**Product**
A bow-mount electric trolling motor for salt water. It holds a boat on a GPS position or heading and comes with a wireless remote.

**Who needs it**
- Inshore anglers who fish alone and can't leave the rod to steer, anchor or lift a motor.
- It is sold through boat dealers, who bolt it to finished boats and service it at the dock.
- Volume: 3,000 a year.

**Performance**
- Thrust, held continuously: 512 N on 36 V, 400 N on 24 V.
- Supply: two or three 12 V batteries in series, through the boat's 60 A breaker; 2,160 W at most.
- Shaft length 1,829 mm. At its deepest, the propeller's axis is at least 1.3 m below the deck.
- Depth adjustable under power over at least 1 m.
- Thrust in any direction: at least 180° each way from straight ahead, half a turn within 2.5 s.
- Stows from full depth within 30 s at the press of a button.
- One person can stow it by hand when the power has failed.

**Fit**
- Six 3/8-16 deck bolts in two rows 206 mm apart, at 165 mm pitch along the boat, with backing bars below.
- The mount covers no more than 900 x 320 mm of deck.
- Total mass no more than 100 lb (45.4 kg), so that two people can fit it.
- Connects to the boat's data network.

**Environment and safety**
- Lives outdoors on the bow: sea water, spray, sun, hosing down. The lower end works submerged.
- Swapped battery leads must do no damage.
- One button on the mount stops every motor, even if the software has hung.

**Our shop**
- We make marine hardware in metal, plastic and rubber, and load our own circuit boards; anything else is bought in.
- Assembly is by hand at benches, and we stock metric screws only.

The designer's answer:

**What the thrust does to the boat**

512 N acts 1,476 mm below the deck in my layout. About a tilt pivot 54 mm above the deck that is 512 N x 1.53 m = 783 N·m, in any direction, since the motor steers all round. This moment sizes the mount, the housings and the shaft. The weights are smaller: the leg with pod and head is about 16 kg.

**Folding a long leg onto a short mount**

A leg of fixed length, laid flat, would put the pod 1.53 m from the pivot, and the mount may only be 900 mm long. So the leg turns its pod crosswise, slides up 960 mm, tilts 90° and slides on to 1,200 mm. The pod now lies 330 mm ahead of the pivot, on two ramps at the bow end. The same slide sets the depth.

Steering sits below the slide drive. With the order reversed, a steered shaft would turn its belt groove away from a fixed pulley. The trim housing therefore turns with the shaft, and its cord lies in five loose turns on a tray. Steering the pod alone, at the bottom, would put a second drive under water.

**The shaft**

At the foot of the steering housing the shaft carries 512 N x 1.375 m = 704 N·m. The section is a 43 mm tube with two flats for steering torque and a groove for the belt. Its modulus is about 4,700 mm³, which gives 150 MPa. The same section in stainless steel weighs about 7 kg more and takes the product to 48 kg, over the limit. Aluminium would bend some 64 mm at the pod, against an estimated 37 mm for pultruded carbon-fibre epoxy. I take the composite, bought to length, with a glass-fibre skin and sealed cuts so that no carbon touches sea water or aluminium.

**Tilt: a screw to move, a latch to hold**

A gearmotor on the pivot would need 200 N·m at about 1 rpm, and the leg's fork already fills most of the 160 mm between the base walls. Instead a gearmotor lies lengthwise in the base and turns a Tr 16 x 3 screw, whose bronze nut pulls a 46 mm crank. As the worst lift I take a leg that is tilted before it has slid up, right out and level: 16 kg x 9.81 x 1.3 m, or about 200 N·m. The motor's 14 N·m at 29% efficiency gives 2π x 14 x 0.29 / 0.003 = 8.5 kN, and on the shortest arm of 29 mm that is 247 N·m. Thread friction exceeds the lead angle, so the screw needs no brake.

The screw must not carry thrust: 783 N·m on its 33 mm arm when upright is 24 kN. A 16 mm latch pin in hooks on the base, 318 mm from the pivot, takes it at 2.5 kN. The crank's first 4° lift a bracket whose cam slots draw this pin out by 17 mm; then the housing follows. On landing the slots drive it home.

**Steering against its own friction**

The output tube turns in a ball bearing above and a polymer bush 206 mm lower. Full thrust loads the bush with 512 x 1,612 / 206 = 4.0 kN. At a friction of 0.2 on a 27.5 mm radius that is 22 N·m; I allow 26 with seals. A 22 N·m gearmotor through 30:48 teeth gives 35 N·m less gear losses, and 101°/s. A single fixed stop allows less than a full turn in all, so a floating hub between two stop pins allows 200° each way.

**Trim: a belt in the shaft**

A screw of 3 mm lead would have to run at 2,600 rpm for 130 mm/s. A toothed belt anchored at both ends of the groove does it with a 38-tooth pulley at 41 rpm. The motor's 10 N·m on a 30.2 mm pitch radius gives 331 N, against a leg weight of 157 N. Its brake holds the leg.

Under thrust the plain shaft liners are pressed with 3.4 and 2.9 kN. At 0.2 they drag with 1.3 kN, more than the motor can pull. I accept that: the controller stops the propeller while it trims or tilts.

**Propeller and pod**

A geared motor would make a slimmer pod but adds gears under water. I use direct drive: 14 N·m at 1,200 rpm is 1,760 W, from a frameless brushless motor with a 120 mm stator. Thrust goes with speed squared, so 400 N needs 1,060 rpm; a winding of 50 rpm/V needs 21.2 V for that, so on 24 V the leads, inverter and winding may lose 2.8 V at about 57 A. Their resistance has yet to be summed. On 36 V the inverter limits the speed. An ideal 330 mm disc would give about 810 N from this power, which leaves room for a real propeller. The inverter sits in the nose, where water cools it; in the plastic head it would heat up in the sun. Two lip seals in series, O-rings and a 180 g zinc anode protect the pod.

**What 3,000 a year pays for**

- The base is a 6063 extrusion, sawn and milled: one section gives floor and both walls.
- Steering housings, trim castings and nose are die-cast A380, with draft, outer walls of 3.5 to 4 mm and machining stock on the seats.
- The pod body is gravity-cast A356 round three drawn cores.
- Covers and head are moulded ASA with 3 mm walls; ramps and trim frame are PA6-GF30. The propeller is PBT-GF30, which keeps its strength in water.
- Crank plates and latch arms are laser-cut 316. Pins, tube and screw are turned.

Motors, ball bearings, lip seals, belt, cords and proximity sensors are bought.

**Power and signals**

Battery leads end at a potted polarity switch in the mount, which keeps the minus open if they are swapped. A coiled cord runs to the head; from there the leads go down the hollow shaft. The GPS receiver, the compass and the remote's radio share a board in the head; the compass sits on a tongue of it, away from those leads. The other cords that cross the tilt joint are clamped under the stow pad, with a loop beyond it. The panel button turns a flip-flop that stops all gate drives without the controller.

**Building and servicing it**

Pod, steering and trim are separate bench assemblies. The base receives tilt drive and electronics, then the steering housing on its pivot pin. The trim module goes on the output tube, the leg slides up through both, and head, belt and covers follow. The propeller comes off with one nut and a cross pin, and the anode is behind it. The belt is tensioned from under the head; the fuse is under the centre cover.

**Check against the brief**

- Thrust 512 N and 400 N, both while not steering, continuous: to be tested, as are propeller and cooling.
- 60 A, 2,160 W: to be tested. On 36 V the propeller drive must reach 81% efficiency, or 88% while steering draws its full 156 W. On 24 V the propeller takes 1,215 W of the 1,440 W, so the drive needs 84%, and 95% while steering draws its full power. It is unlikely to reach that, so thrust must then dip briefly. A drive of 84% would leave the propeller (1,440 - 156) x 0.84 = 1,079 W, which gives about 370 N. That misses the brief, and I won't release the model unless the buyer accepts it on two batteries while the motor steers. On 36 V the same drive would leave 1,683 W while steering, for about 497 N: also a miss, on the same condition.
- Shaft 1,829 mm: met. Propeller depth: met, 1,476 mm. Adjustment: met, 1,200 mm, but not under thrust.
- Steering: met, 200° each way; half a turn takes 1.8 s at rated speed.
- Stowing: not shown yet. At rated speeds 960 mm of trim takes 7.4 s, the screw 15.3 s and the last 240 mm 1.8 s, about 25 s in all; turning to the stowing angle first adds at most 2.9 s. That makes 27.4 s of the 30 s, without starts and stops, so it must be timed. Turning during the slide would save the 2.9 s.
- Stowing by hand: to be tested. A lever leaves only ramped dog tips in mesh, so the leg can be lifted (157 N plus friction) and can't fall. It can't be lowered that way either. The pod must be turned crosswise by hand, against the steering gearmotor. A pull-out pin then frees the tilt.
- Deck bolts: holes met, six of 10 mm in rows 206 mm apart at 165 mm pitch. The bolts and backing bars aren't in the model yet. The product's own screws are all metric. Footprint: met, about 803 x 284 mm.
- Mass: estimated at 41 kg of the 45.4 kg allowed, too close to call met before weighing with all cables.
- Network: met, with a lead at the mount and a plug at the head.
- Holding a GPS position or heading, and the wireless remote: provided, to be tested on the water.
- Salt water and hosing: to be tested.
- Swapped leads and stop button: provided, to be tested. The button is only at the mount.

Weak spots to test first: the blade roots, at an estimated 40 MPa; the release pin's hole in the steering housing, at an estimated 129 MPa with thrust abeam; the root of the steering motor's well, at an estimated 114 MPa with thrust abeam; and steering has no brake when the power is off. A380 endures about 138 MPa in fatigue at best, so before release the housing needs a thicker wall round that hole. The well's root and the blades need a fatigue sum, and the steering gearmotor's holding torque must be measured.

design.py (build123d, millimetres) builds the pieces and their assembly, and ends with product, the parts list, where each made piece names the folder of its shop programs. Its other words: bodies: what moves as one, the first standing still; joins: how the copies of a body hold; joints: a tree, each at 0 in the pose drawn; stops: copies that meet at the end of a range; loops: pins that close a linkage; couples: gears, screws, belts and cables; followers: pushed along until they touch; springs: their two ends; cables: drawn only; order: each copy with the way it comes from, and how far; show: about six seconds of the product at work; stands: false if it is held, hung or bolted down; mounted: what a wall, door or bench holds; along: threaded on before the wire is fixed; beside: lies by the product; pushed: stays until it is moved on; part_of: the larger machine; carries: the load of its use; yearly: how many are made in a year; spec: the ratings, loads, sizes and flows of such a product; drives: what moves each axis; tools: tool points with their payload. Part 1 of 6:

FILE: design.py
"""Bow-mount GPS trolling motor, 24/36 V, 1829 mm shaft, with powered tilt, steering and trim."""
import math
from collections import namedtuple
from functools import cache

from build123d import *


X, Y, Z = Vector(1, 0, 0), Vector(0, 1, 0), Vector(0, 0, 1)
SIDES = (-1, 1)


def polar(r, angle, about=(0, 0)):
    return about[0] + r * math.cos(math.radians(angle)), about[1] + r * math.sin(math.radians(angle))


def pairs(*places):
    """Each place and its mirror image across the centre line."""
    return [(u, s * v) for u, v in places for s in SIDES]


def both_sides(half):
    """A symmetric outline from its upper half."""
    return [*half, *[(p[0], -p[1], *p[2:]) for p in reversed(half)]]


def rectangle(u0, u1, v0, v1, r=0):
    return [(u0, v0, r), (u1, v0, r), (u1, v1, r), (u0, v1, r)]


def taper(depth, angle=1):
    return abs(depth) * math.tan(math.radians(angle))


# A machined hole: kind, diameter, the middle of its mouth, the way it runs, its depth, and the pitch of a fine thread.
Bore = namedtuple("Bore", "kind d at way depth pitch", defaults=[None])
PITCH = {3: 0.5, 4: 0.7, 5: 0.8, 6: 1, 8: 1.25, 10: 1.5, 12: 1.5, 16: 1.5}
LEAD_IN = 0.5
SEAL_LEAD_IN, SEAL_LEAD_ANGLE = 3, 20  # where an O-ring enters its bore
SENSOR_PITCH = 1  # M8 x 1, the barrel of a proximity sensor to IEC 60947-5-2

# ---- Axes. Mount, housings and head are drawn from the point where the shaft's axis meets the deck.
DECK = 1650
POD_AXIS = 174
PIVOT = (-140, 54)
TILT_RANGE, STEER_RANGE, TRIM_STROKE = 90, 200, 1200  # at that trim the stowed pod lands on the ramps

# ---- Base
BASE_REAR, BASE_FRONT, BASE_HALF, FLOOR = -535, 215, 118, 6
WALL_IN, WALL_OUT, WALL_TOP = 80, 88, 80
BASE_SECTION = [(-BASE_HALF, 0, 1), (BASE_HALF, 0, 1), (BASE_HALF, FLOOR, 1), (WALL_OUT, FLOOR, 2), (WALL_OUT, WALL_TOP, 1), (WALL_IN, WALL_TOP, 1), (WALL_IN, FLOOR, 0.5),
                (-WALL_IN, FLOOR, 0.5), (-WALL_IN, WALL_TOP, 1), (-WALL_OUT, WALL_TOP, 1), (-WALL_OUT, FLOOR, 2), (-BASE_HALF, FLOOR, 1)]
FLOOR_SLOT = both_sides([(-62, 54, 20), (138, 54, 6), (138, 79, 6), (BASE_FRONT + 20, 79)])
LATCH_AT, LATCH_D, LATCH_LIFT, LATCH_HALF = (178, 56), 16, 4, 87
LATCH_TRAVEL, HOOK_END, NOTCH_R = 17, 184.5, LATCH_D / 2 + 0.2
HOOK_LIP, HOOK_SLOPE = LATCH_AT[1] + NOTCH_R, 27  # the back of the hook slopes at 45 degrees, and pushes a shut latch pin aside
LEDGE, LEDGE_DROP = LATCH_AT[1] - NOTCH_R, 2  # the ledge falls away in front of the notch, so that the open pin lands on nothing
HOOK_CUT = [(HOOK_END - HOOK_SLOPE, HOOK_LIP + 1 + HOOK_SLOPE), (HOOK_END, HOOK_LIP + 1), (HOOK_END, HOOK_LIP), (LATCH_AT[0] - NOTCH_R, HOOK_LIP, 8),
            (LATCH_AT[0] - NOTCH_R, LEDGE, 8), (HOOK_END - 2, LEDGE), (HOOK_END + 10, LEDGE - LEDGE_DROP, 10), (BASE_FRONT + 15, LEDGE - LEDGE_DROP), (BASE_FRONT + 15, HOOK_LIP + 1 + HOOK_SLOPE)]
CORD_CUT = rectangle(BASE_REAR - 20, -465, 52, WALL_TOP + 20, 8)
DECK_BOLTS = pairs((-450, 103), (-285, 103), (-120, 103))  # six 3/8-16 deck bolts
COVER_SCREWS, RAMP_SCREW, RAMP_PEG = [(-483, 38), (-52, 40)], (166, 34), (140, 58)
ARM_MAGNETS = [(-1, 60, 55), (1, 75, 55)]  # side, x, height
# Horizontal, where the lifted latch brings its magnet; stow; latch
STATE_SENSORS = [(-1, *[round(v, 1) for v in polar(math.dist(PIVOT, ARM_MAGNETS[0][1:]), LATCH_LIFT, PIVOT)]), (-1, -215, 62), ARM_MAGNETS[1]]
STOPS_AT, STOP_D, STOP_TOP = pairs((110, 65)), 20, 30  # the leg sinks 0.1 into them, well within the latch pin's play
PAD_X, PAD_TOP, PAD_T, PAD_HALF, PAD_WAIST = -197, 24, 20, 66, 10
PAD_SCREWS, PAD_CORDS = pairs((PAD_X, 24)), [(-10, 3), (-1, 6), (9, 6)]  # the cords that it clamps: y, diameter
EYE_HALF, BRACKET_T = 11, 12
BRACKET_BOLTS = pairs(*[(x, EYE_HALF + BRACKET_T / 2) for x in (-504, -464)])
CLIP_SCREWS = pairs((-504, 60))
CENTRE_SCREWS = pairs((-430, 73), (-280, 73))
MAIN_BOARD_AT, MAIN_BOARD, MAIN_BOARD_HOLES = (-328, 0), (136, 116), pairs((-62, 52), (62, 52))
BOX_WALL, BOX_H, BOX_GAP, BOX_LUG_T, RESIN_H = 2, 18.5, 1, 3, 17.5  # the main board's potting box
BOX_SCREWS = [(-MAIN_BOARD[0] / 2 - 9, 0), *pairs((MAIN_BOARD[0] / 2 + 9, 45))]
MAIN_SOCKETS = {"Battery": (-56, 36), "Tilt motor": (26, -50), "Steer motor": (36, 50), "Trim motor": (58, 3), "Trim brake": (63, -25), "Steer angle": (16, 50), "Trim angle": (63, 27),
                "Level sensor": (-8, -50), "Stow sensor": (4, -50), "Latch sensor": (6, 50), "Pin sensor": (63, -38), "Indicator panel": (-48, -49), "Network": (-60, -36), "Coil cord data": (-30, 50)}
FEED_HOLE, FEED_PITCH = 2.75, 7.2  # for the main board's leads of 2.5 mm2
GUARD_AT, GUARD, GUARD_STUDS = (-436, 47), (64, 32, 12), [(21 * k, 5) for k in (-1, 0, 1)]  # the polarity switch; its studs: battery minus, plus, switched minus
GUARD_SCREWS = [(GUARD_AT[0] + s * 12, GUARD_AT[1] - 10.5) for s in SIDES]
FUSE_AT, FUSE_HOLDER = (-436, -55), (36, 13, 28)
FUSE_SCREWS, FOOT_LUG_T = [(FUSE_AT[0] + s * 10, FUSE_AT[1] + 11.5) for s in SIDES], 4
SENSOR_WAY = (-322, 30)
BOARD_T, SPACER_H = 1.6, 5
PIVOT_D, MOTOR_PIN_D = 25, 16
LAND_IN, LAND_OUT, LAND_FOOT, LAND_HALF = WALL_IN + 0.8, WALL_OUT - 0.8, 33, 29  # milled lands on both faces of each wall locate the pivot
GUIDE_X, GUIDE_PAD, GUIDE_SCREWS = 122, (72, 37, 2), [(s * 17, 10) for s in SIDES]  # on a land of each wall; thin, so that the latch arm passes it
LAND_R = 8.5
LANDS = [rectangle(x - half, x + half, s * land, s * (land + way * 20), LAND_R) for s in SIDES
         for x, half, land, way in ((PIVOT[0], LAND_HALF, LAND_IN, -1), (PIVOT[0], LAND_HALF, LAND_OUT, 1), (GUIDE_X, GUIDE_PAD[0] / 2 + LAND_R, LAND_IN, -1))]
BASE_HOLES = [
    *[Bore("drill", 10, (x, y, 0), Z, FLOOR) for x, y in DECK_BOLTS],
    *[Bore(kind, d, (x, y, 0), Z, FLOOR) for x, y in BRACKET_BOLTS for kind, d in (("drill", 6.6), ("sink", 13.5))],
    *[Bore("tap", 6, (x, y, 0), Z, FLOOR) for x, y in STOPS_AT],
    *[Bore("tap", 5, (x, y, 0), Z, FLOOR) for x, y in PAD_SCREWS + CENTRE_SCREWS + CLIP_SCREWS],
    *[Bore("tap", 4, (x, y, 0), Z, FLOOR) for x, y in GUARD_SCREWS + FUSE_SCREWS],
    *[Bore("tap", 4, (MAIN_BOARD_AT[0] + x, y, 0), Z, FLOOR) for x, y in BOX_SCREWS],
    Bore("ream", PIVOT_D, (PIVOT[0], -WALL_OUT, PIVOT[1]), Y, 2 * WALL_OUT),
    *[Bore(kind, d, (x, s * WALL_OUT, h), -s * Y, WALL_OUT - WALL_IN) for s in SIDES for kind, d, (x, h) in
      [("tap", 6, COVER_SCREWS[0]), ("tap", 6, COVER_SCREWS[1]), ("tap", 8, RAMP_SCREW), ("drill", 10.2, RAMP_PEG)]],
    *[Bore("tap", 3, (GUIDE_X + u, s * WALL_OUT, LAND_FOOT + v), -s * Y, WALL_OUT - LAND_IN) for s in SIDES for u, v in GUIDE_SCREWS],
    *[Bore("drill", 10.2, (SENSOR_WAY[0], s * WALL_OUT, SENSOR_WAY[1]), -s * Y, WALL_OUT - WALL_IN) for s in SIDES],
    *[Bore("tap", 8, (x, s * WALL_OUT, h), -s * Y, WALL_OUT - WALL_IN, SENSOR_PITCH) for s, x, h in STATE_SENSORS]]

# ---- Covers and ramps
SHELL, ROOT_R, RIB_ROOT_R = 3, 1.5, 1.2  # the mouldings' wall, and the radii of their inside corners and of close ribs
SHUT_OFF = 3  # degrees: the lean of open edges and notches, along which cavity and core meet
COVER_FOOT, COVER_SEAM, COVER_FLANK, PANEL_FLANK, COVER_MOUTH = 7, 67, 128, 142, -252
COVER_OUTLINE = [(-558, -25), (-543, 70, 120), (-524, 111, 28), (-440, 117, 400), (-325, 106, 500), (-198, 83, 300), (-104, 96, 200), (-50, 98), (-50, -25)]
PANEL_OUTLINE = [(-123, -25), (-110, 52, 90), (-78, 104, 12), (-10, 105, 400), (80, 94, 16), (103, 72, 40), (134, -25)]
LOUVRES = [(-218, -124, 31), (-213, -119, 45), (-208, -114, 59)]
LOUVRE_PANEL, LOUVRE_SINK = [(-229, 23, 3), (-104, 23, 3), (-96, 70, 3), (-211, 66, 3)], 3
COVER_STEP_Y, COVER_STEP, COVER_CREASE = 103, 1.5, 15  # the step along the shoulder; the crease above the foot
MOUNT_BEZEL = [(-469, 61, 6), (-451, 16, 6), (-260, 16, 6), (-234, 70, 6), (-437, 90, 6)]
BEZEL_T, BEZEL_RIM = 2, 6
CORD_EXIT, CORD_EXIT_H, CORD_LEAN, RELIEF_NECK = (-492, 83), 112.8, 4, 28
CENTRE_HALF = 66.5
CENTRE_OUTLINE = [(-558, -25), (-546, 70, 120), (-526, 112, 28), (-440, 117.5, 400), (-325, 106.5, 500), (-230, 90), (-230, -25)]
CENTRE_DIP, CENTRE_DIP_HALF = [(-420, 119), (-332, 103, 80), (-304, 98, 60), (-220, 97), (-220, 130), (-420, 130)], 36  # the stowed trim housing's neck lies over it
KEYPAD_AT, KEYPAD_LEAN, KEYPAD = (-526, 91), 48, (40, 76)
HOOD = both_sides([(-565, 22, 4), (-540, 24)])
RAMP_IN, RAMP_FLANK, RAMP_LEDGE, RAMP_WALL = WALL_OUT, 132, 138, 4
RAMP_OUTLINE = [(126, 7, 3), (222, 7, 6), (239, 67, 14), (222, 108, 30), (202, 126, 20), (168, 126.5, 24), (149, 137, 14), (104, 137, 30), (86, 131, 10), (76, 98, 3), (86, 94, 8), (105, 73.5, 12)]
RAMP_STEP = [(134, 10, 4), (219, 10, 6), (233, 62, 6), (113, 72, 4)]

# ---- Tilt drive and latch
MOTOR_EYE = (-470, 45)
CRANK_R, CRANK_ANGLE, RELEASE_R = 46, 53, 71
NUT_AT, RELEASE_AT = polar(CRANK_R, CRANK_ANGLE, PIVOT), polar(RELEASE_R, CRANK_ANGLE, PIVOT)
RELEASE_D, RELEASE_PLAY = 10, 15.2
SCREW_REACH = math.dist(MOTOR_EYE, NUT_AT)
SCREW_SLOPE = math.degrees(math.atan2(NUT_AT[1] - MOTOR_EYE[1], NUT_AT[0] - MOTOR_EYE[0]))
SCREW_D, SCREW_LEAD, SCREW_ROOT, NUT_BORE, NUT_ROOT = 16, 3, 12.5, 13, 16.5
THREAD_ANGLE, THREAD_TIP = 30, 1.05
SCREW_START, SCREW_PIN_AT, SCREW_PIN_D, COUPLING_D, COUPLING_BORE = 162, 12, 6, 25, 14
SCREW_LENGTH = round(SCREW_REACH + 12 - SCREW_START)
SCREW_THREAD_FROM = 100
PLATE_T, BEND_R = 4, 5
CRANK_Y, LATCH_PLATE_Y, ARM_Y = 23.7, 28, 74
TRUNNION_D, NUT_D, NUT_FLAT, NUT_CHAMFER = 14, 30, 24, 2
ARM_KEEL, ARM_LOW, ARM_HIGH, ARM_STEP_X = 22, 44, 66, -66
SLOT_END = polar(math.dist(PIVOT, (LATCH_AT[0] + LATCH_TRAVEL, LATCH_AT[1])), math.degrees(math.atan2(LATCH_AT[1] - PIVOT[1], LATCH_AT[0] + LATCH_TRAVEL - PIVOT[0])) - LATCH_LIFT, PIVOT)
LATCH_SPRING_Y, ANCHOR_X, ANCHOR_D, ANCHOR_EYE = 68, 103, 4, 8
LATCH_SPRING = {"wire": 0.9, "outer": 9, "active_coils": 24, "free_length": 37, "fitted_length": LATCH_AT[0] - LATCH_D / 2 - ANCHOR_EYE - ANCHOR_X - ANCHOR_D / 2, "ends": "hooks"}  # 9 N shut, 17 N open
HANDLE_X, HANDLE_H, HANDLE_SCREWS = (168, 218), (-15, -3), (180, 206)

# ---- Steering housing
SEAM, GASKET_T, GASKET_SET, CAST_WALL = 111, 1, 0.8, 4
HOUSING_TOP, TRAY_FLOOR, EAR_FOOT, BOX_REAR = 148, 74, 34, -70
HOUSING_PLAN = both_sides([(BOX_REAR, 36, 4), (-170, 36, 6), (-170, 72, 8), (10, 72, 300), (221, 58, 14)])
BOX_PLAN = both_sides([(BOX_REAR, 72, 8), (10, 72, 300), (221, 58, 14)])
EAR_PLAN = rectangle(-170, BOX_REAR + CAST_WALL, 36, 72, 8)
EAR_TUBS = {s: rectangle(-169, front, s * 37, s * 71, 7) for s, front in zip(SIDES, (-104, -88))}  # the port one also takes the cords
WELL_PLAN = both_sides([(-53.5, 54, 50), (20, 53, 45), (53, 40, 30), (82, 48, 40), (148.5, 46.5, 44)])
WELL_FOOT = -101
WELL_COVE, WELL_LIP = 15, 10  # radii outside and inside, where the well hangs from the gear box and passes it the thrust's moment
WELL_PROFILE = [(-70, 90), (-70, WELL_FOOT), (54, WELL_FOOT, 12), (62, -127, 10), (170, -127), (170, 90)]
ROOF_PROFILE = [(-180, 90), (-180, 126), (-146, HOUSING_TOP, 20), (94, HOUSING_TOP, 200), (235, 141), (235, 90)]
END_SCREWS, FLANK_SCREWS, EAR_SCREWS, HOUSING_DOWELS = pairs((-52, 62.5), (212, 41)), pairs((50, 61)), pairs((-160, 62)), [(-26, -65.5), (165, 53)]
HOUSING_SCREWS, FLANK_SEAT = END_SCREWS + FLANK_SCREWS, 89
EAR_BACKING = rectangle(EAR_SCREWS[0][0], BOX_REAR + CAST_WALL / 2, -80, -65.5)  # thickens the starboard ear's outer wall from inside, where the release pin's hole notches it
CRANK_WAY = [(-59.5, TRAY_FLOOR), (BOX_REAR, 99)]  # the gear box's rear edge is bevelled between the ears
EAR_SEAT = 128
PLATE_SCREWS, PLATE_DOWELS, PLATE_SEAT, MOTOR_PLATE_T = pairs((76, 54), (150, 42)), pairs((91, 52)), 80, 8
STEER_PILOT, PINION_BORE = (20, 3), 11
STEER_MODULE, PINION_TEETH, GEAR_TEETH, GEAR_FOOT, GEAR_FACE = 2.5, 30, 48, 92, 16
PINION_X = STEER_MODULE * (PINION_TEETH + GEAR_TEETH) / 2
STEER_MOTOR_SCREWS = [polar(23, 45 + 90 * k) for k in range(4)]
SENSE_MODULE, SENSE_PINION_TEETH, SENSE_GEAR_TEETH, SENSE_FOOT = 1.5, 14, 51, 112
SENSE_X = PINION_X + SENSE_MODULE * (SENSE_PINION_TEETH + SENSE_GEAR_TEETH) / 2
SENSOR_BOARD, SENSOR_HOLES, SENSOR_SOCKET, STEER_SENSOR_H = (-9, 39, 22), pairs((33, 6)), 21, 126
JOURNAL_D, BUSH_D, BEARING_D, BEARING_W = 55, 60, 72, 9  # bearing 6811, 55 x 72 x 9: tight on the tube, and a sliding fit in the top housing
BEARING_BALL = 4.8
BUSH_SEAT, BEARING_FOOT, TUBE_TOP, TUBE_BORE, LINER_D, LINER_L = -47, 131, 186, 45, 49, 40
TUBE_SEAL, TOP_BUSH_L, LINER_KEY, LINER_KEY_H, LINER_KEY_FLOOR = (JOURNAL_D, 63, 5), 4, (8, 7, 28), 168, 22.2
HUB_FOOT, HUB_T, HUB_LUG, STOP_PIN_D, STOP_DRIVE_R, STOP_FIXED_R, HUB_REACH = 83.7, 8, 12, 6, 42, 55, 58.5
HUB_SWING = STEER_RANGE + 1 - 180 + math.degrees(math.asin((HUB_LUG + STOP_PIN_D) / 2 / STOP_DRIVE_R))
STOP_PINS = [polar(STOP_FIXED_R, 180 + s * (HUB_SWING + math.degrees(math.asin((HUB_LUG + STOP_PIN_D) / 2 / STOP_FIXED_R)))) for s in SIDES]
RELEASE_HOLE = (polar(RELEASE_R, CRANK_ANGLE + LATCH_LIFT / 2, PIVOT)[0], SEAM + 1)
LUG_Y, BUSH_FACE, VENT_H, TRIM_CORD_X = (50, 56), 70.5, -67, 74
CORD_NOTCH_Y, CORD_NOTCH_FOOT, CORD_NOTCH_W, EAR_OUTLET = 49, 80, 12, (-106, 54)  # the cords' way through the port ear
DRAIN_D, FLOOR_DRAIN, LEDGE_DRAINS = 5, (-115, -54), pairs((-161.5, 47))  # in the starboard ear's floor, and behind each pivot boss for the stowed ears
STEER_CORDS = [(6, 86), (6, 105), (3, 95.5)]  # steering cord, trim cord, sensor lead: diameter, and height in the notch
# Clips keep the cords off the gears: two on the floor, five under the roof. Each is the cord's place, the heading of its screw from there, and its bore
CLIP_WALL, CLIP_W, CLIP_ARM, FLOOR_CLIP_H, ROOF_CLIP_H = 1.2, 8, 5.5, 79, 131
FLOOR_CLIPS = [(polar(57, a), a, 6) for a in (110, 58)]
ROOF_CLIPS = [*[(polar(51, a), a, 9) for a in (118, 80, 40)], *[((x, 28), 90, 3) for x in (100, 160)]]
FLOOR_CLIP_SCREWS, ROOF_CLIP_SCREWS = [[polar(bore / 2 + CLIP_ARM, a, at) for at, a, bore in clips] for clips in (FLOOR_CLIPS, ROOF_CLIPS)]
CORD_TRAY_T, CORD_TRAY_H, CORD_TRAY_BORE, CORD_TRAY_SCREWS = 3, 8, 74, [polar(50, 60 + 120 * k) for k in range(3)]
PIN_SENSOR_AT, PIN_SENSOR_BOSS, PIN_SENSOR_GAP = (RELEASE_HOLE[0], -54), 86, 1  # under the middle of the release pin's swing, in the starboard ear
STOW_MAGNET = (PIVOT[0] + STATE_SENSORS[1][2] - PIVOT[1], PIVOT[1] + PIVOT[0] - STATE_SENSORS[1][1])
CAST_STOCK = 0.5

# ---- Trim housing
TRIM_FOOT, TRIM_WALL = 190, 3.5
TRIM_OUTLINE = [(-180, 258, 14), (-139, TRIM_FOOT, 18), (128, TRIM_FOOT, 30), (174, 214, 40), (190, 240, 16), (160, 282, 70), (104, 310, 110), (-139, 310, 14)]
TRIM_NEAR, TRIM_JOINT, TRIM_FAR = -76, -36, 44
SEAM_BEAD = (1, 3.5)  # along the rim of each cover: height, width
NECK_R, NECK_FOOT, NECK_TOP = 90, 158, 214
WEB_DRY, WEB_WET = -28, -24.7
PULLEY_AT, PULLEY_TEETH, BELT_PITCH, BELT_W, BELT_T, BELT_BACK = (-95, 255), 38, 5, 15, 3.8, 1.7  # HTD 5M
HTD_GROOVE_R, HTD_GROOVE_SINK, HTD_TIP_R = 1.6, 0.56, 0.48  # the groove of HTD 5M, and the radius of its lips, to ISO 13050
PULLEY_R, PULLEY_HALF = round(PULLEY_TEETH * BELT_PITCH / math.pi - 1.14, 2) / 2, 9.2
SHAFT_D, SHAFT_FLATS, SHAFT_LENGTH, SHAFT_FOOT, GROOVE_FLOOR, GROOVE_W = 43, 39, 1829, 293, -15.5, 16
IDLER_D, IDLER_W = 40, 15
BELT_X = GROOVE_FLOOR - BELT_T
IDLERS = [(BELT_X - IDLER_D / 2, PULLEY_AT[1] + s * 26) for s in SIDES]
TRIM_MOTOR_SCREWS = [polar(24, 30 + 120 * k, PULLEY_AT) for k in range(3)]
MOTOR_COVER_SCREWS = [(-95, 301), (45, 301), (135, 284.5), (173, 249), (122, 200), (66, 199), (-100, 199), (-160, 268)]
FRAME_SCREWS = [(-118, 293), (-100, 212), (-69, 295), (-69, 215), (38, 283), (38, 225)]
OUTER_SCREWS_FRAME, OUTER_SCREWS_CAST = [(-44, 255), (38, 254)], [(119, 258), (-130, 208), (80, 286)]
FRAME_IN, FRAME_OUT, FRAME_BOSS = 12, 15.5, 26
FRAME_OUTLINE = [(-146, 226, 8), (-108, 203, 12), (47, 214, 9), (47, 294, 9), (-50, 303, 20), (-124, 301, 8), (-146, 284, 8)]
GLAND_AT = (128, 228)
TRIM_VENT_AT, TRIM_VENT_D, VENT_PATCH = (80, 262), 5.5, (12.7, 0.3)  # the motor's sealed room breathes through a patch on the web: diameter, thickness
WEAR_PAD, WEAR_PAD_H = (22, 70, 5), 254
COUNT_MODULE, COUNT_TEETH, COUNT_ANGLE, COUNT_FACE = 1, (40, 35, 12, 40, 13, 48), 35, 3.5
COUNT_1 = polar(COUNT_MODULE * sum(COUNT_TEETH[0:2]) / 2, COUNT_ANGLE, PULLEY_AT)
COUNT_2 = polar(COUNT_MODULE * sum(COUNT_TEETH[2:4]) / 2, 0, COUNT_1)
COUNT_3 = polar(COUNT_MODULE * sum(COUNT_TEETH[4:6]) / 2, 0, COUNT_2)
COUNT_POSTS, COUNT_HUB, TRIM_SENSOR_Y = [(COUNT_1, -59.6), (COUNT_2, -55.6), (COUNT_3, -48.2)], 7.8, -66
DOG_W, DOG_D, DOG_PLAY, DOG_GRIP, DOG_L = 5, 21, 0.2, 6, 14  # the spline's head is a cross of four dogs
DOG_TIP = 1.8  # what the open lever leaves in mesh: it is ramped on the flank that leads as the leg rises, and square on the other
SPLINE_FOOT, SPLINE_ROD, SPLINE_TRAVEL, SPLINE_WASHER = -20.5, 8, DOG_GRIP + 0.6, (5.3, 20, 2)
TANG_W, TANG_D, TANG_L = 2.8, 7.4, 10  # the count shaft's tang stays in the spline when the dogs are out
SPLINE_SPRING = {"wire": 1.2, "outer": 11.8, "active_coils": 7, "free_length": 33, "fitted_length": 22, "ends": "closed"}  # 24 N seated, 37 N as a dog rides out
LEVER_AT, LEVER_HALF, LEVER_CHEEK, LEVER_TIP, LEVER_SWING, LEVER_PLATE = (-92.5, 33), 16, 11, -152, 110, 4
LEVER_THROW, LEVER_OPEN, LEVER_PIN_D = 7.5, 80, 4  # open, its pins stand 10 degrees past centre
LEVER_PIN = polar(LEVER_THROW, LEVER_OPEN + LEVER_SWING)
SPLINE_TOP = round(LEVER_AT[1] + polar(LEVER_THROW, LEVER_OPEN)[1] + LEVER_PIN_D / 2 - (DOG_GRIP - DOG_TIP), 1)
COLLAR_FOOT, COLLAR_SCREWS, COLLAR_CLAMP_Y = 152, [(s * 46, h) for s in SIDES for h in (165, 180)], 45
COLLAR_H = TUBE_TOP - COLLAR_FOOT
LUG_BACK = WEB_WET - 6.5

# ---- Head
HEAD_FOOT, HEAD_BOLT_H, HEAD_SEAM_H, HEAD_RAKE, LID_LEAN, BELLY_LEAN = 442, 458, 507, 12, 7, 28
SHAFT_TOP = SHAFT_FOOT + SHAFT_LENGTH - DECK
HEAD_HALF = 62
HEAD_PLAN = both_sides([(-136, 16, 8), (-68, HEAD_HALF, 60), (122, HEAD_HALF, 200), (215, 46, 30)])
HEAD_ROOF = [(-140, 511, 6), (-95, 541, 22), (-47, 566, 38), (22, 586, 40), (96, 595, 39), (150, 596, 34), (190, 592, 27), (220, 576, 22)]  # x, crown, half-width of the crown
HEAD_BELLY = [(-150, 600), (-150, 468), (30, 468, 30), (116, 517, 220), (200, 536, 14), (230, 570), (230, 600)]
HEAD_COLLAR = both_sides([(-69, 30, 16), (45, 36, 30)])
HEAD_TAIL, HEAD_TAIL_LEAN = (-103, 498), 29
HEAD_BEZEL = [(-46, 55, 4), (-38, 28, 4), (20, 31, 120), (92, 36, 4), (101, 58, 4), (25, 64, 200)]
HEAD_SCREWS = [(x, s * y, h) for x, y, h in ((-30, 42, 534), (170, 27, 572)) for s in SIDES]
HEAD_BOARD_AT, HEAD_BOARD, HEAD_BOARD_HOLES = (98, 0, 566), (100, 64), pairs((-44, 26), (44, 26))
HEAD_TONGUE = (101, 13)  # the board reaches on into the nose with its compass, away from the motor's leads: to, half-width
SCOOP_AT, SCOOP_LEAN, SCOOP_PLAN = (-38, 563), 16, both_sides([(-26, 25, 6), (26, 18, 14)])
RELIEF_SLOPE, RELIEF_RIB_X, RELIEF_NECK_H, CORD_D = 38, (-80, -77), (499, 534), 19
CORD_GRIP, SLEEVE_D, CLAMP_W, MOUNT_SLEEVE, HEAD_SLEEVE = CORD_D - 0.6, 25, 7, 22, 59  # each strain relief ends inside in a sleeve, which a clamp squeezes onto the cord's jacket
HEAD_TERMINAL_AT, HEAD_DRAINS, HEAD_LIP = (54, 0, 505), [(-59, 0), (28, 18)], 3
STUD_PITCH, TERMINAL_FEET = 24, (-26, 26)
HEAD_TERMINAL_SCREWS = [(HEAD_TERMINAL_AT[0], y) for y in TERMINAL_FEET]
LEAD_AT, LEAD_WAY = (-90, 0, 464), (-X).rotate(Axis.Y, -35)
COIL_LINE, COIL_R, COIL_TURNS = [(-522, 83, 246), (-446, 74, 255), (-372, 58, 264), (-315, 42, 287), (-275, 28, 321), (-238, 12, 378)], 23, 15
ROLLER_D, ROLLER_PIN, DOWEL_RIB_T = 16, (8, 50), 4
ROLLER_AT = (BELT_X - ROLLER_D / 2, 502)
TAIL_X = ROLLER_AT[0] - ROLLER_D / 2
BLOCK_FOOT, BLOCK_RACK, BLOCK_TEETH, BLOCK_HALF, BLOCK_SCREWS = (450, 458), (463.5, 493.5), (466, 491), 11, (471, 486)
TENSION_X = TAIL_X - 1  # in line with the belt's cords
TENSION_WASHER = (5.3, 30, 4)  # wide and thick, as it bridges the head's floor from rib to rib
STRIP = (11, BLOCK_RACK[1] - BLOCK_RACK[0], 1.5)

# ---- Pod, drawn from the point where the shaft's axis meets the propeller's
POD_R, POD_REAR, POD_JOINT, NOSE_TIP, BELL_FACE = 67, -176, 66, 211, -192
STATOR_D, STATOR_X, ROTOR_D, ROTOR_SEAT, ROTOR_SHOULDER = 120, (-152, -76), 70, 22, 25
POD_NECK_R, POD_NECK_TOP, POD_BLEND, FOOT_D, FOOT_T, SPIGOT_D, SPIGOT_L = 47, 138, 10, 106, 21, 60, 32
FOOT_SCREWS = [polar(42, 30 + 60 * k) for k in range(6)]
RIDGE_H, RIDGE_R = 36, 40
SKEG = [(-58, -123, -52, 17), (-76, -124.5, -57, 16), (-80, -124.7, -59.6, 10), (-POD_AXIS, -132, -92, 6)]  # height, trailing edge, leading edge, thickness: a collar at the root, then the blade
NOSE_SCREWS, NOSE_SEAT = [polar(r, a) for r, a in ((58, 54), (58, 126), (56, 235), (56, 305))], 113
NOSE_CURVE = [(66.2, 112), (62, 143), (50, 172), (32, 195), (15, 207.5), (0, NOSE_TIP)]
TIE_BOLTS, FRONT_BELL_D, FRONT_BELL_T = [(-52, 0), (52, 0)], 126, 7
REAR_BEARING_X, FRONT_BEARING_X = -174, 47  # 6004 and 6003
BELL_DOWELS, POD_RIB_W = pairs((0, 57.5)), 10  # a dowel and a diamond pin in two ribs of the body: they locate the nose, and only clock the bell, which its rim centres
INVERTER_D, INVERTER_SPAN, INVERTER_LIFT, INVERTER_HOLES = 114, (-50, 27), 3, [*[(s * 47, 19) for s in SIDES], *[(s * 44, -26) for s in SIDES]]
HEAT_PAD, HEAT_PAD_T = rectangle(-36, 36, -38, -18, 2), 3.5  # under the transistors and their vias; thicker than the spacers, so that the board squeezes it
ANODE, ANODE_SCREWS = (48, 88, 6), pairs((0, 34))  # 180 g of zinc in the rear bell's face, behind the propeller's hub: bore, outside, thickness
BATTERY_PADS, PHASE_PADS, LEAD_HOLE = [(21, 20), (-21, 20)], [(23 * k, -11) for k in (-1, 0, 1)], 5.2  # for 10 mm2
POST_H, LUG_T, LUG_ARM, LUG_H = 8, 1.5, 8, 14  # each lead ends in a crimped lug, screwed to a threaded terminal on the board
POST_THREAD = Bore("blind tap", 4, (0, 0, POST_H), -Z, 5.5)
LUGS = [*zip(BATTERY_PADS, (0, 180)), *[(at, 90) for at in PHASE_PADS]]  # terminal, and the heading of the lug's barrel
DATA_SOCKET, HALL_SOCKET = (-28, 9), (0, -45)
PROP_FRONT, PROP_TAIL, PROP_SEAT, PROP_PIN_X, PROP_BORE = -195, -263, -238, -203, 16
PROP_PIN = (4.76, 25.4)  # 3/16 x 1 in drive pin
PROP_WASHER = (10.5, 23, 4)  # thick, as it bridges the hub's bore
PROP_PITCH, PROP_TURN, HUB_WALL = 140, 20, 3
HUB_CURVE = [(49, PROP_FRONT), (48.4, -211), (46.6, -227), (35.5, -249), (20, PROP_TAIL)]  # fuller under the blades
BLADE_FORM = [(0.04, 0.68), (0.13, 0.97), (0.3, 1), (0.6, 1), (0.8, 0.96), (0.93, 0.62)]  # share of the chord and of the thickness: a full section, as the mould allows no thicker one
# radius, chord, sweep of the mid-chord, its place along the axis, thickness
BLADE = [(28, 60, -4, -214, 6.1), (55, 84, -1, -214, 6.1), (85, 96, 8, -216, 5.3), (115, 86, 22, -219, 4), (140, 56, 41, -226, 3.2), (155, 14, 57, -239, 2.4)]

# ---- Remote, at a hand's size
REMOTE_AT, REMOTE_HALF_T, REMOTE_WALL, REMOTE_RIM = (-228, -330, 1401), 12, 2, {1: 3, -1: 3.3}
REMOTE_OUTLINE = [(-31, 79, 5), (-31, -76.5, 7), (0, -80, 90), (31, -76.5, 7), (31, 79, 5)]
LENS, SCREEN = rectangle(-26, 26, 12, 72, 3), rectangle(-20, 20, 17, 64, 2)
KEYS = [(-12.5, -2, 21, 8), (12.5, -2, 21, 8), (0, -14, 18, 7), (-18, -25, 10, 20), (0, -25, 16, 8), (18, -25, 10, 20), (0, -36, 18, 7),
        (-12.5, -49, 21, 8), (12.5, -49, 21, 8), (-16, -61, 13, 8), (0, -61, 13, 8), (16, -61, 13, 8)]
REMOTE_SCREWS = [(s * x, v) for s in SIDES for x, v in ((23, 7.5), (17, -71), (22, 70.5))]
REMOTE_BOARD_Z, CELL_PADS = 1.5, [(-20, -37), (-15.8, -37)]
CHARGE_PORT = rectangle(-6.5, 6.5, 1.3, 8.2, 2)  # takes the grip of a USB-C plug, or its bung
SEAL_GROOVE, SEAL_TONGUE, SEAL_CORD, REMOTE_WASHER_T = 1.6, 0.8, 1, 0.5


# ================================================================ Features
# A view is a sketch plane and the way in which its outlines are drawn out.
PLAN, SIDE, END = (Plane.XY, Z), (Plane.XZ, Y), (Plane.YZ, X)


def leaning(x, h, angle):
    """A plane through (x, h) that rises toward the bow."""
    return Plane((x, 0, h), x_dir=X.rotate(Axis.Y, -angle), z_dir=Z.rotate(Axis.Y, -angle))


HEAD_SEAM = (leaning(0, HEAD_SEAM_H, HEAD_RAKE), Z)
SCOOP = (leaning(*SCOOP_AT, SCOOP_LEAN), Z)
PANEL = (leaning(*KEYPAD_AT, KEYPAD_LEAN), Z)


def outline(points, inset=0.0):
    """A closed wire through corners (u, v, radius), moved inward by inset."""
    spots = [Vector(p[0], p[1]) for p in points]
    hand = math.copysign(1, sum(a.cross(b).Z for a, b in zip(spots, spots[1:] + spots[:1])))
    bends = []
    for k, here in enumerate(spots):
        a, b = (here - spots[k - 1]).normalized(), (spots[(k + 1) % len(spots)] - here).normalized()
        turn = math.atan2(a.cross(b).Z, a.dot(b))
        corner = here + Z.cross(a + b) * (hand * inset / (1 + a.dot(b)))
        r = max(points[k][2] - inset * math.copysign(1, turn * hand), 0.4) if len(points[k]) > 2 and points[k][2] else 0
        run = r * math.tan(abs(turn) / 2)
        bends.append((corner - a * run, corner + (b - a).normalized() * (r / math.cos(turn / 2) - r) if r else None, corner + b * run))
    edges = []
    for (start, middle, end), following in zip(bends, bends[1:] + bends[:1]):
        edges += [Edge.make_three_point_arc(start, middle, end)] if middle else []
        edges.append(Edge.make_line(end, following[0]))
    return Wire(edges)


def laid(shape, view, level):
    return shape.moved(Location(view[1] * level) * view[0].location)


def prism(points, view, a, b, inset=0.0):
    return Solid.extrude(Face(laid(outline(points, inset), view, a)), view[1] * (b - a))


def drafted(points, view, *levels, edge=0):
    """An outline lofted through levels (place, inset); edge rounds the rim of the last one."""
    solid = Solid.make_loft([laid(outline(points, inset), view, at) for at, inset in levels], ruled=True)
    if edge:
        last = min(solid.faces(), key=lambda f: abs(f.center().dot(view[1]) - levels[-1][0]))
        solid = solid.fillet(edge, last.edges())
    return solid


def rod(d, at, way, length, end_d=None):
    """A cylinder or cone from a point along a direction."""
    plane = Plane(at, z_dir=way)
    return Solid.make_cylinder(d / 2, length, plane) if end_d is None else Solid.make_cone(d / 2, end_d / 2, length, plane)


def boss(d, place, view, tip, root, angle=1):
    """A round boss or core pin, d across at its tip, with draft toward its root."""
    at = view[0].from_local_coords(tuple(place)) + view[1] * tip
    return rod(d, at, view[1] * math.copysign(1, root - tip), abs(root - tip), d + 2 * taper(root - tip, angle))


def rib(points, view, tip, root, angle=1):
    """A rib or pocket with that outline at its tip, and draft toward its root."""
    return drafted(points, view, (tip, 0), (root, -taper(root - tip, angle)))


def block(x0, x1, y0, y1, z0, z1):
    return Solid.make_box(abs(x1 - x0), abs(y1 - y0), abs(z1 - z0), Plane((min(x0, x1), min(y0, y1), min(z0, z1))))


def slot(a, b, width):
    """The outline of a slot between two centres."""
    a, b = Vector(*a), Vector(*b)
    along = (b - a).normalized() * (width / 2)
    across = Z.cross(along)
    return [(p.X, p.Y, width / 2 - 0.05) for p in (a - along - across, b + along - across, b + along + across, a - along + across)]


def lobe(place, points, d):
    """The outline of a screw boss that runs out into the nearest wall."""
    wall = outline(points).closest_points(Vector(*place))[0]
    return slot(place, (wall.X, wall.Y), d)


def cut(*tools):
    add(list(tools), mode=Mode.SUBTRACT)


def clip(tool):
    add(tool, mode=Mode.INTERSECT)


def blend(radius=ROOT_R):
    """Rounds the edges along which the last feature meets the piece."""
    fillet(edges(Select.NEW), radius)


def screw_well(d, place, view, floor, mouth):
    """The core pin of a screw's well, rounded at its tip."""
    pin = boss(d, place, view, floor, mouth)
    return pin.fillet(ROOT_R, [pin.edges().filter_by(GeomType.CIRCLE).sort_by(SortBy.RADIUS)[0]])


def pad(points, view, a, b, mode=Mode.ADD):
    extrude(Face(laid(outline(points), view, a)), amount=b - a, dir=view[1], mode=mode)


def pocket(points, view, a, b):
    pad(points, view, a, b, Mode.SUBTRACT)


def half_section(profile, axis=Axis.Z):
    """The face of a profile (radius, place along the axis)."""
    return Face(Wire.make_polygon([Vector(0, 0, r) + X * a if axis == Axis.X else Vector(r, 0, a) for r, a in profile]))


def turn(profile, axis=Axis.Z):
    revolve(half_section(profile, axis), axis)


def broken(profile, size=LEAD_IN):
    """A turned profile with its outer square corners chamfered; a corner with a third number takes that size."""
    spots = [Vector(p[0], p[1]) for p in profile]
    hand = sum(a.cross(b).Z for a, b in zip(spots, spots[1:] + spots[:1]))
    out = []
    for k, here in enumerate(spots):
        a, b = here - spots[k - 1], spots[(k + 1) % len(spots)] - here
        c = profile[k][2] if len(profile[k]) > 2 else size
        square = here.X and c and abs(a.dot(b)) < 1e-6 and a.cross(b).Z * hand > 0 and min(a.length, b.length) > 2 * c
        out += [here - a.normalized() * c, here + b.normalized() * c] if square else [here]
    return [(round(p.X, 3), round(p.Y, 3)) for p in out]


def ring(inner, outer, a, b):
    return [(inner / 2, a), (outer / 2, a), (outer / 2, b), (inner / 2, b)]


def core_d(d):
    return round(d - PITCH[d] + 0.01, 1)


def drilled_depth(hole):
    """How deep the drill's full diameter runs in a blind hole."""
    return hole.depth + {"blind tap": 3 * PITCH.get(hole.d, 1), "blind ream": 1.5}.get(hole.kind, 0)


def drill(holes):
    """Cuts machined holes. Threads are plain, at the major diameter; blind holes end in a 140 degree point."""
    tools = []
    for hole in holes:
        r, depth = hole.d / 2, hole.depth
        if hole.kind == "sink":
            wall = [(r, -1), (r, 0), (0, r)]
        elif hole.kind.startswith("blind"):
            core = {"blind tap": core_d(hole.d) / 2 if hole.d in PITCH else r, "blind ream": r - (0.1 if hole.d <= 13 else 0.25)}.get(hole.kind, r)
            deep = drilled_depth(hole)
            wall = [(r, -1), (r, depth), *([(core, depth), (core, deep)] if deep > depth else []), (0, deep + taper(core, 20))]
        elif hole.kind == "seat":
            wall = [(r + LEAD_IN, -1), (r + LEAD_IN, 0), (r, LEAD_IN), (r, depth), (0, depth)]
        elif hole.kind == "gland":
            mouth = r + taper(SEAL_LEAD_IN, SEAL_LEAD_ANGLE)
            wall = [(mouth, -1), (mouth, 0), (r, SEAL_LEAD_IN), (r, depth), (0, depth)]
        else:
            end = depth + (0 if hole.kind == "spot" else 0.6)
            wall = [(r, -2), (r, end), (0, end)]
        tools.append(Solid.revolve(half_section([(0, wall[0][1]), *wall]), 360, Axis.Z).moved(Plane(hole.at, z_dir=hole.way).location))
    cut(*tools)


def tapped(holes):
    """The threads of a piece's tapped holes."""
    return [{"male": False, "d": h.d, "pitch": h.pitch or PITCH[h.d], "from": list(h.at), "to": list(Vector(h.at) + h.way * h.depth)} for h in holes if h.kind.endswith("tap")]


def teeth(module, count, shift=0.0, backlash=0.15, phase=0.0):
    """The face of a 20 degree involute spur gear, one tooth at the angle phase."""
    pitch_r, pressure = module * count / 2, math.radians(20)
    base_r, tip_r, root_r = pitch_r * math.cos(pressure), pitch_r + module * (1 + shift), pitch_r - module * (1.25 - shift)
    involute = lambda a: math.tan(a) - a
    thick = module * (math.pi / 2 + 2 * shift * math.tan(pressure)) - backlash
    half = lambda r: math.degrees(thick / (2 * pitch_r) + involute(pressure) - involute(math.acos(min(base_r / r, 1))))
    start_r = max(base_r, root_r)
    flank = [(r, half(r)) for r in (start_r, (start_r + tip_r) / 2, tip_r)]
    edges = []
    for k in range(count):
        at = lambda r, a: polar(r, phase + k * 360 / count + a)
        edges += [Edge.make_three_point_arc(*[at(r, s * a) for r, a in flank]) for s in SIDES]
        edges += [Edge.make_line(at(root_r, s * half(start_r)), at(start_r, s * half(start_r))) for s in SIDES if start_r > root_r]
        edges.append(Edge.make_three_point_arc(at(tip_r, -half(tip_r)), at(tip_r, 0), at(tip_r, half(tip_r))))
        edges.append(Edge.make_three_point_arc(at(root_r, half(start_r)), at(root_r, 180 / count), at(root_r, 360 / count - half(start_r))))
    return Face(Wire.combine(edges)[0])


def turned(profile, holes=(), axis=Axis.Z):
    """A plain turned piece."""
    with BuildPart() as piece:
        turn(profile, axis)
        if holes:
            drill(holes)
    return piece.part


def circuit_board(points, holes, hole_d):
    with BuildPart() as board:
        pad(points, PLAN, 0, BOARD_T)
        with Locations(*holes):
            Hole(hole_d / 2)
    return board.part


# ================================================================ Mount
def make_base():
    with BuildPart() as base:
        pad(BASE_SECTION, END, BASE_REAR, BASE_FRONT)
        pocket(FLOOR_SLOT, PLAN, -1, FLOOR + 1)
        pocket(HOOK_CUT, SIDE, -BASE_HALF, BASE_HALF)
        pocket(CORD_CUT, SIDE, -BASE_HALF, BASE_HALF)
        cut(*[prism(land, PLAN, LAND_FOOT, WALL_TOP + 1) for land in LANDS])
        drill(BASE_HOLES)
    return base.part


GUIDE_HOLES = [Bore(kind, d, (u, v, GUIDE_PAD[2]), -Z, GUIDE_PAD[2]) for u, v in GUIDE_SCREWS for kind, d in (("drill", 3.2), ("sink", 6.9))]


def guide_blank():
    length, height, thickness = GUIDE_PAD
    return prism(rectangle(-length / 2, length / 2, 0, height, 7), PLAN, 0, thickness)


def make_guide_pad():
    """Keeps the latch arm off the wall's paint as the leg lands."""
    with BuildPart() as guide:
        add(guide_blank())
        drill(GUIDE_HOLES)
    return guide.part


@cache
def side_cover_skin(inset):
    """The starboard cover's body with its stepped shoulder, sunk louvre panel and raised front panel, moved inward by inset."""
    start, flank, step = -COVER_SEAM + 7, -COVER_FLANK + inset, -COVER_STEP_Y + 0.6 * inset
    with BuildPart() as skin:
        add(drafted(COVER_OUTLINE, SIDE, (start, inset), (step, 1 + inset), (step - 2, 1 + COVER_STEP + inset), (-118 + 0.55 * inset, 5.5 + 0.87 * inset), (flank, 15 + 0.42 * inset)))
        cut(drafted(LOUVRE_PANEL, SIDE, (flank + LOUVRE_SINK, 2 - inset / 2), (flank - 1, -inset / 2)))
        cut(prism([(flank, COVER_CREASE), (flank + 6, COVER_CREASE - 30), (flank - 5, COVER_CREASE - 30), (flank - 5, COVER_CREASE)], END, -600, 0))
        add(drafted(PANEL_OUTLINE, SIDE, (start - 1, inset), (-134 + 0.35 * inset, 1.4 + inset), (-PANEL_FLANK + inset, 7 + 0.5 * inset)))
    return skin.part


def side_cover_edges():
    """What lies beyond the cover's rim: the centre cover, the steering housing's way, and the deck."""
    inboard = [(-600, -COVER_SEAM), (COVER_MOUTH, -COVER_SEAM), (COVER_MOUTH + 1, -WALL_OUT - 1, 4), (200, -WALL_OUT - 1), (200, 0), (-600, 0)]
    below = [*[(-y, COVER_FOOT + (y - COVER_STEP_Y) * taper(1, SHUT_OFF) + 0.5) for y in (0, 200)], (-200, -60), (0, -60)]
    return [prism(inboard, PLAN, -60, 200), prism(below, END, -600, 200)]


def side_cover_notches(port):
    """Where the release pin lies when stowed, and on the port side where the coil cord leaves."""
    stowed_pin = polar(RELEASE_R, CRANK_ANGLE + TILT_RANGE + LATCH_LIFT, PIVOT)

    def notch(x, y, w):
        end = taper(w / 2, 45 - SHUT_OFF / 2)
        mouth = end + taper(y - w / 2 + 40, SHUT_OFF)
        return [(x - mouth, -40), (x + mouth, -40), (x + end, y - w / 2, w / 2 - 0.1), (x - end, y - w / 2, w / 2 - 0.1)]

    return [prism(notch(stowed_pin[0], -108, 32), PLAN, 70, 200), prism(notch(CORD_EXIT[0], -CORD_EXIT[1], RELIEF_NECK), PLAN, 95, 200)][:1 + port]

def make_side_cover(port=False):
    with BuildPart() as cover:
        add(side_cover_skin(0))
        cut(side_cover_skin(SHELL))
        add([boss(22, at, SIDE, -WALL_OUT - 1.2, -flank + 1) for at, flank in zip(COVER_SCREWS, (COVER_FLANK, PANEL_FLANK))])
        blend()
        add([rib(rectangle(x0, x1, h - 1.2, h + 1.2, 1), SIDE, -COVER_FLANK - 1.5, -COVER_FLANK + LOUVRE_SINK + 1, 8) for x0, x1, h in LOUVRES])
        cut(*side_cover_edges())
        add([boss(21.9, at, SIDE, -WALL_OUT, -WALL_OUT - 2) for at in COVER_SCREWS])
        cut(*[screw_well(16.5, at, SIDE, -WALL_OUT - SHELL, -150) for at in COVER_SCREWS])
        cut(*[rod(7.5, (x, -WALL_OUT + 1, h), -Y, 6) for x, h in COVER_SCREWS])  # wide, for the scatter of a long moulding; washers cover them
        cut(*side_cover_notches(port))
        if port:
            mirror(about=Plane.XZ, mode=Mode.REPLACE)
    return cover.part


def make_port_cover():
    return make_side_cover(port=True)


@cache
def centre_cover_skin(inset):
    plan, levels = both_sides([(-562, 30, 80), (-548, CENTRE_HALF + 0.2, 4), (-200, CENTRE_HALF + 0.2)]), [(-10, inset), (130, inset + taper(140, 0.6))]
    with BuildPart() as skin:
        add(prism(CENTRE_OUTLINE, SIDE, -80, 80, inset))
        if inset == SHELL:
            clip(drafted(rectangle(-600, COVER_MOUTH + 12, -CENTRE_HALF - 0.15, CENTRE_HALF + 0.15), PLAN, *levels))
            fillet([e for e in edges(Select.NEW) if e.center().X < COVER_MOUTH and e.center().Z > 0], ROOT_R)  # roof to skirts
        clip(drafted(plan, PLAN, *levels))
        cut(drafted(rectangle(-KEYPAD[0] / 2 - 16, KEYPAD[0] / 2 + 16, -KEYPAD[1] / 2 - 2, KEYPAD[1] / 2 + 2, 4), PANEL, (-1.5 * inset, -inset), (50, -inset - 3)))
        half = CENTRE_DIP_HALF + inset / 2
        cut(prism(CENTRE_DIP, SIDE, -80, 80, -inset) & prism([(-half, 80), (half, 80), (half + 20, 140), (-half - 20, 140)], END, -500, -200))
        add(drafted(HOOD, PLAN, (-10, inset), (22, inset + 1), (31 - inset, 6 + inset / 2)))
    return skin.part


CORD_WAYS = [(-515, -455, 76), (-344, -304, 48)]  # notches in the skirts: from, to, height
CENTRE_MOUTH = [(-600, FLOOR), (COVER_MOUTH + 3.5, FLOOR), (COVER_MOUTH + 3.5 - taper(140 - FLOOR, SHUT_OFF), 140), (-600, 140)]  # the skirts' open end leans


def cord_ways():
    """The skirts' notches, and the one under the hood where the battery and network leads leave."""
    notch = lambda u0, u1, h, r: [(u0 - taper(h + 5, SHUT_OFF), -5), (u1 + taper(h + 5, SHUT_OFF), -5), (u1, h, r), (u0, h, r)]
    return [*[prism(notch(*way, 6), SIDE, -75, 75) for way in CORD_WAYS], prism(notch(-16, 16, 24, 5), END, -580, -556)]


def make_centre_cover():
    with BuildPart() as cover:
        add(centre_cover_skin(0))
        add([rib(rectangle(x - 12, x + 12, *sorted((y * 0.88, y * 1.08)), 2), PLAN, FLOOR + SHELL, FLOOR - 1) for x, y in CENTRE_SCREWS])
        cut(centre_cover_skin(SHELL))
        clip(prism(CENTRE_MOUTH, SIDE, -100, 100))
        cut(*cord_ways())
        cut(*[rod(5.5, (x, y, 0), Z, 12) for x, y in CENTRE_SCREWS])
        cut(rod(6, (KEYPAD_AT[0], -20, 80), Z, 30))  # the panel's tail
    return cover.part


@cache
def ramp_skin(inset):
    with BuildPart() as skin:
        add(drafted(RAMP_OUTLINE, SIDE, (-RAMP_IN + bool(inset), inset), (-RAMP_FLANK + 5 + 0.4 * inset, 0.8 + inset), (-RAMP_FLANK + inset, 4 + 0.6 * inset)))
        add(drafted(RAMP_STEP, SIDE, (-RAMP_FLANK + 8, inset), (-RAMP_LEDGE + inset, 2 + inset)))
    return skin.part


def make_ramp(port=False):
    with BuildPart() as ramp:
        add(ramp_skin(0))
        cut(ramp_skin(RAMP_WALL))
        for web in (rectangle(188, 190.4, 0, 140), rectangle(80, 189.2, 112, 114.4)):
            add(rib(web, SIDE, -RAMP_IN - 2, -RAMP_LEDGE, 0.6) & ramp_skin(RAMP_WALL / 2))
            fillet([e for e in edges(Select.NEW) if e.center().Y < -RAMP_IN - 2.1], ROOT_R)
        add(boss(24, RAMP_SCREW, SIDE, -RAMP_IN, -RAMP_LEDGE + 2))
        blend()
        add(boss(9.9, RAMP_PEG, SIDE, -RAMP_IN + 6, -RAMP_LEDGE, 0.5) & (ramp_skin(RAMP_WALL / 2) + block(0, 300, -RAMP_IN - 5, 0, 0, 100)))
        cut(screw_well(17, RAMP_SCREW, SIDE, -RAMP_IN - 4, -150), rod(9, (RAMP_SCREW[0], -RAMP_IN + 1, RAMP_SCREW[1]), -Y, 8))
        cut(boss(5, RAMP_PEG, SIDE, -RAMP_LEDGE + RAMP_WALL, -RAMP_IN + 7, 0.5))
        if port:
            mirror(about=Plane.XZ, mode=Mode.REPLACE)
    return ramp.part


def make_port_ramp():
    return make_ramp(port=True)


def bezel(points):
    """A raised trim frame, alike on both faces, so that one piece serves both sides."""
    with BuildPart() as frame:
        add(drafted(points, PLAN, (0, 0.1), (BEZEL_T / 2, 0), (BEZEL_T, 0.1)))
        cut(drafted(points, PLAN, (0, BEZEL_RIM - 0.1), (BEZEL_T / 2, BEZEL_RIM), (BEZEL_T, BEZEL_RIM - 0.1)))
    return frame.part


def make_mount_bezel():
    return bezel(MOUNT_BEZEL)


PAD_H = PAD_TOP - FLOOR
PAD_OUTLINE = [(-PAD_HALF, 0, 1), *[p for y, d in PAD_CORDS for p in ((y - d / 2, 0), (y - d / 2, d - 0.4, d / 2 - 0.05), (y + d / 2, d - 0.4, d / 2 - 0.05), (y + d / 2, 0))], (PAD_HALF, 0, 1),
               (PAD_HALF, PAD_H, 2), (38, PAD_H, 2), (34, PAD_WAIST, 2), (-34, PAD_WAIST, 2), (-38, PAD_H, 2), (-PAD_HALF, PAD_H, 2)]
PAD_HOLES = [Bore("drill", 5.5, (y, PAD_WAIST, PAD_T / 2), -Y, PAD_WAIST) for _, y in PAD_SCREWS]


def make_stow_pad():
    """A firm bar: the steering housing's ears land on its ends, and its grooves clamp the cords that cross the tilt joint."""
    with BuildPart() as bar:
        pad(PAD_OUTLINE, PLAN, 0, PAD_T)
        drill(PAD_HOLES)
    return bar.part


RELIEF_RIBS, RELIEF_SQUEEZE = [(17 - 1.1 * k, 12 + 8 * k) for k in range(5)], 0.6
MOUNT_RELIEF = [(CORD_GRIP / 2, -MOUNT_SLEEVE), (SLEEVE_D / 2, -MOUNT_SLEEVE), (SLEEVE_D / 2, -12), (17, -12), (19, -8), (19, -SHELL), (RELIEF_NECK / 2 + RELIEF_SQUEEZE, -SHELL), (RELIEF_NECK / 2 + RELIEF_SQUEEZE, 0), (19, 0), (17, 8),
                *[p for r, h in RELIEF_RIBS for p in ((r - 1.5, h - 3), (r - 1.5, h - 1), (r, h), (r - 0.4, h + 4))], (CORD_GRIP / 2, 48)]


def make_mount_relief():
    return turned(MOUNT_RELIEF)


MAIN_OUTLINE = rectangle(-MAIN_BOARD[0] / 2, MAIN_BOARD[0] / 2, -MAIN_BOARD[1] / 2, MAIN_BOARD[1] / 2, 3)


def make_main_board():
    x, y = MAIN_SOCKETS["Battery"]
    with BuildPart() as board:
        add(circuit_board(MAIN_OUTLINE, MAIN_BOARD_HOLES, 3.2))
        with Locations(*[(x, y + s * FEED_PITCH / 2) for s in SIDES]):
            Hole(FEED_HOLE / 2)
    return board.part


def box_room(top):
    return drafted(MAIN_OUTLINE, PLAN, (top, -BOX_GAP - taper(top - BOX_WALL, 0.6)), (BOX_WALL, -BOX_GAP), edge=BOX_WALL / 2)


def box_pegs():
    return [boss(d, at, PLAN, tip, BOX_WALL - 1, 0.6) for at in MAIN_BOARD_HOLES for d, tip in ((5, SPACER_H), (2.6, SPACER_H + BOARD_T + 1))]


def make_controller_box():
    """An open box in which the main board is potted; only its sealed sockets stand out of the resin."""
    with BuildPart() as box:
        add(drafted(MAIN_OUTLINE, PLAN, (0, -BOX_GAP - BOX_WALL), (BOX_H, taper(BOX_H, 0.6) - BOX_GAP - BOX_WALL)))
        add([rib(slot((x, y), (0.8 * x, y), 9), PLAN, BOX_LUG_T, 0) for x, y in BOX_SCREWS])
        cut(box_room(BOX_H + 1))
        add(box_pegs())
        cut(*[rod(4.5, (x, y, -1), Z, 6) for x, y in BOX_SCREWS])
    return box.part


def potting():
    with BuildPart() as resin:
        add(box_room(RESIN_H))
        cut(prism(MAIN_OUTLINE, PLAN, SPACER_H, SPACER_H + BOARD_T), *box_pegs())
    return resin.part
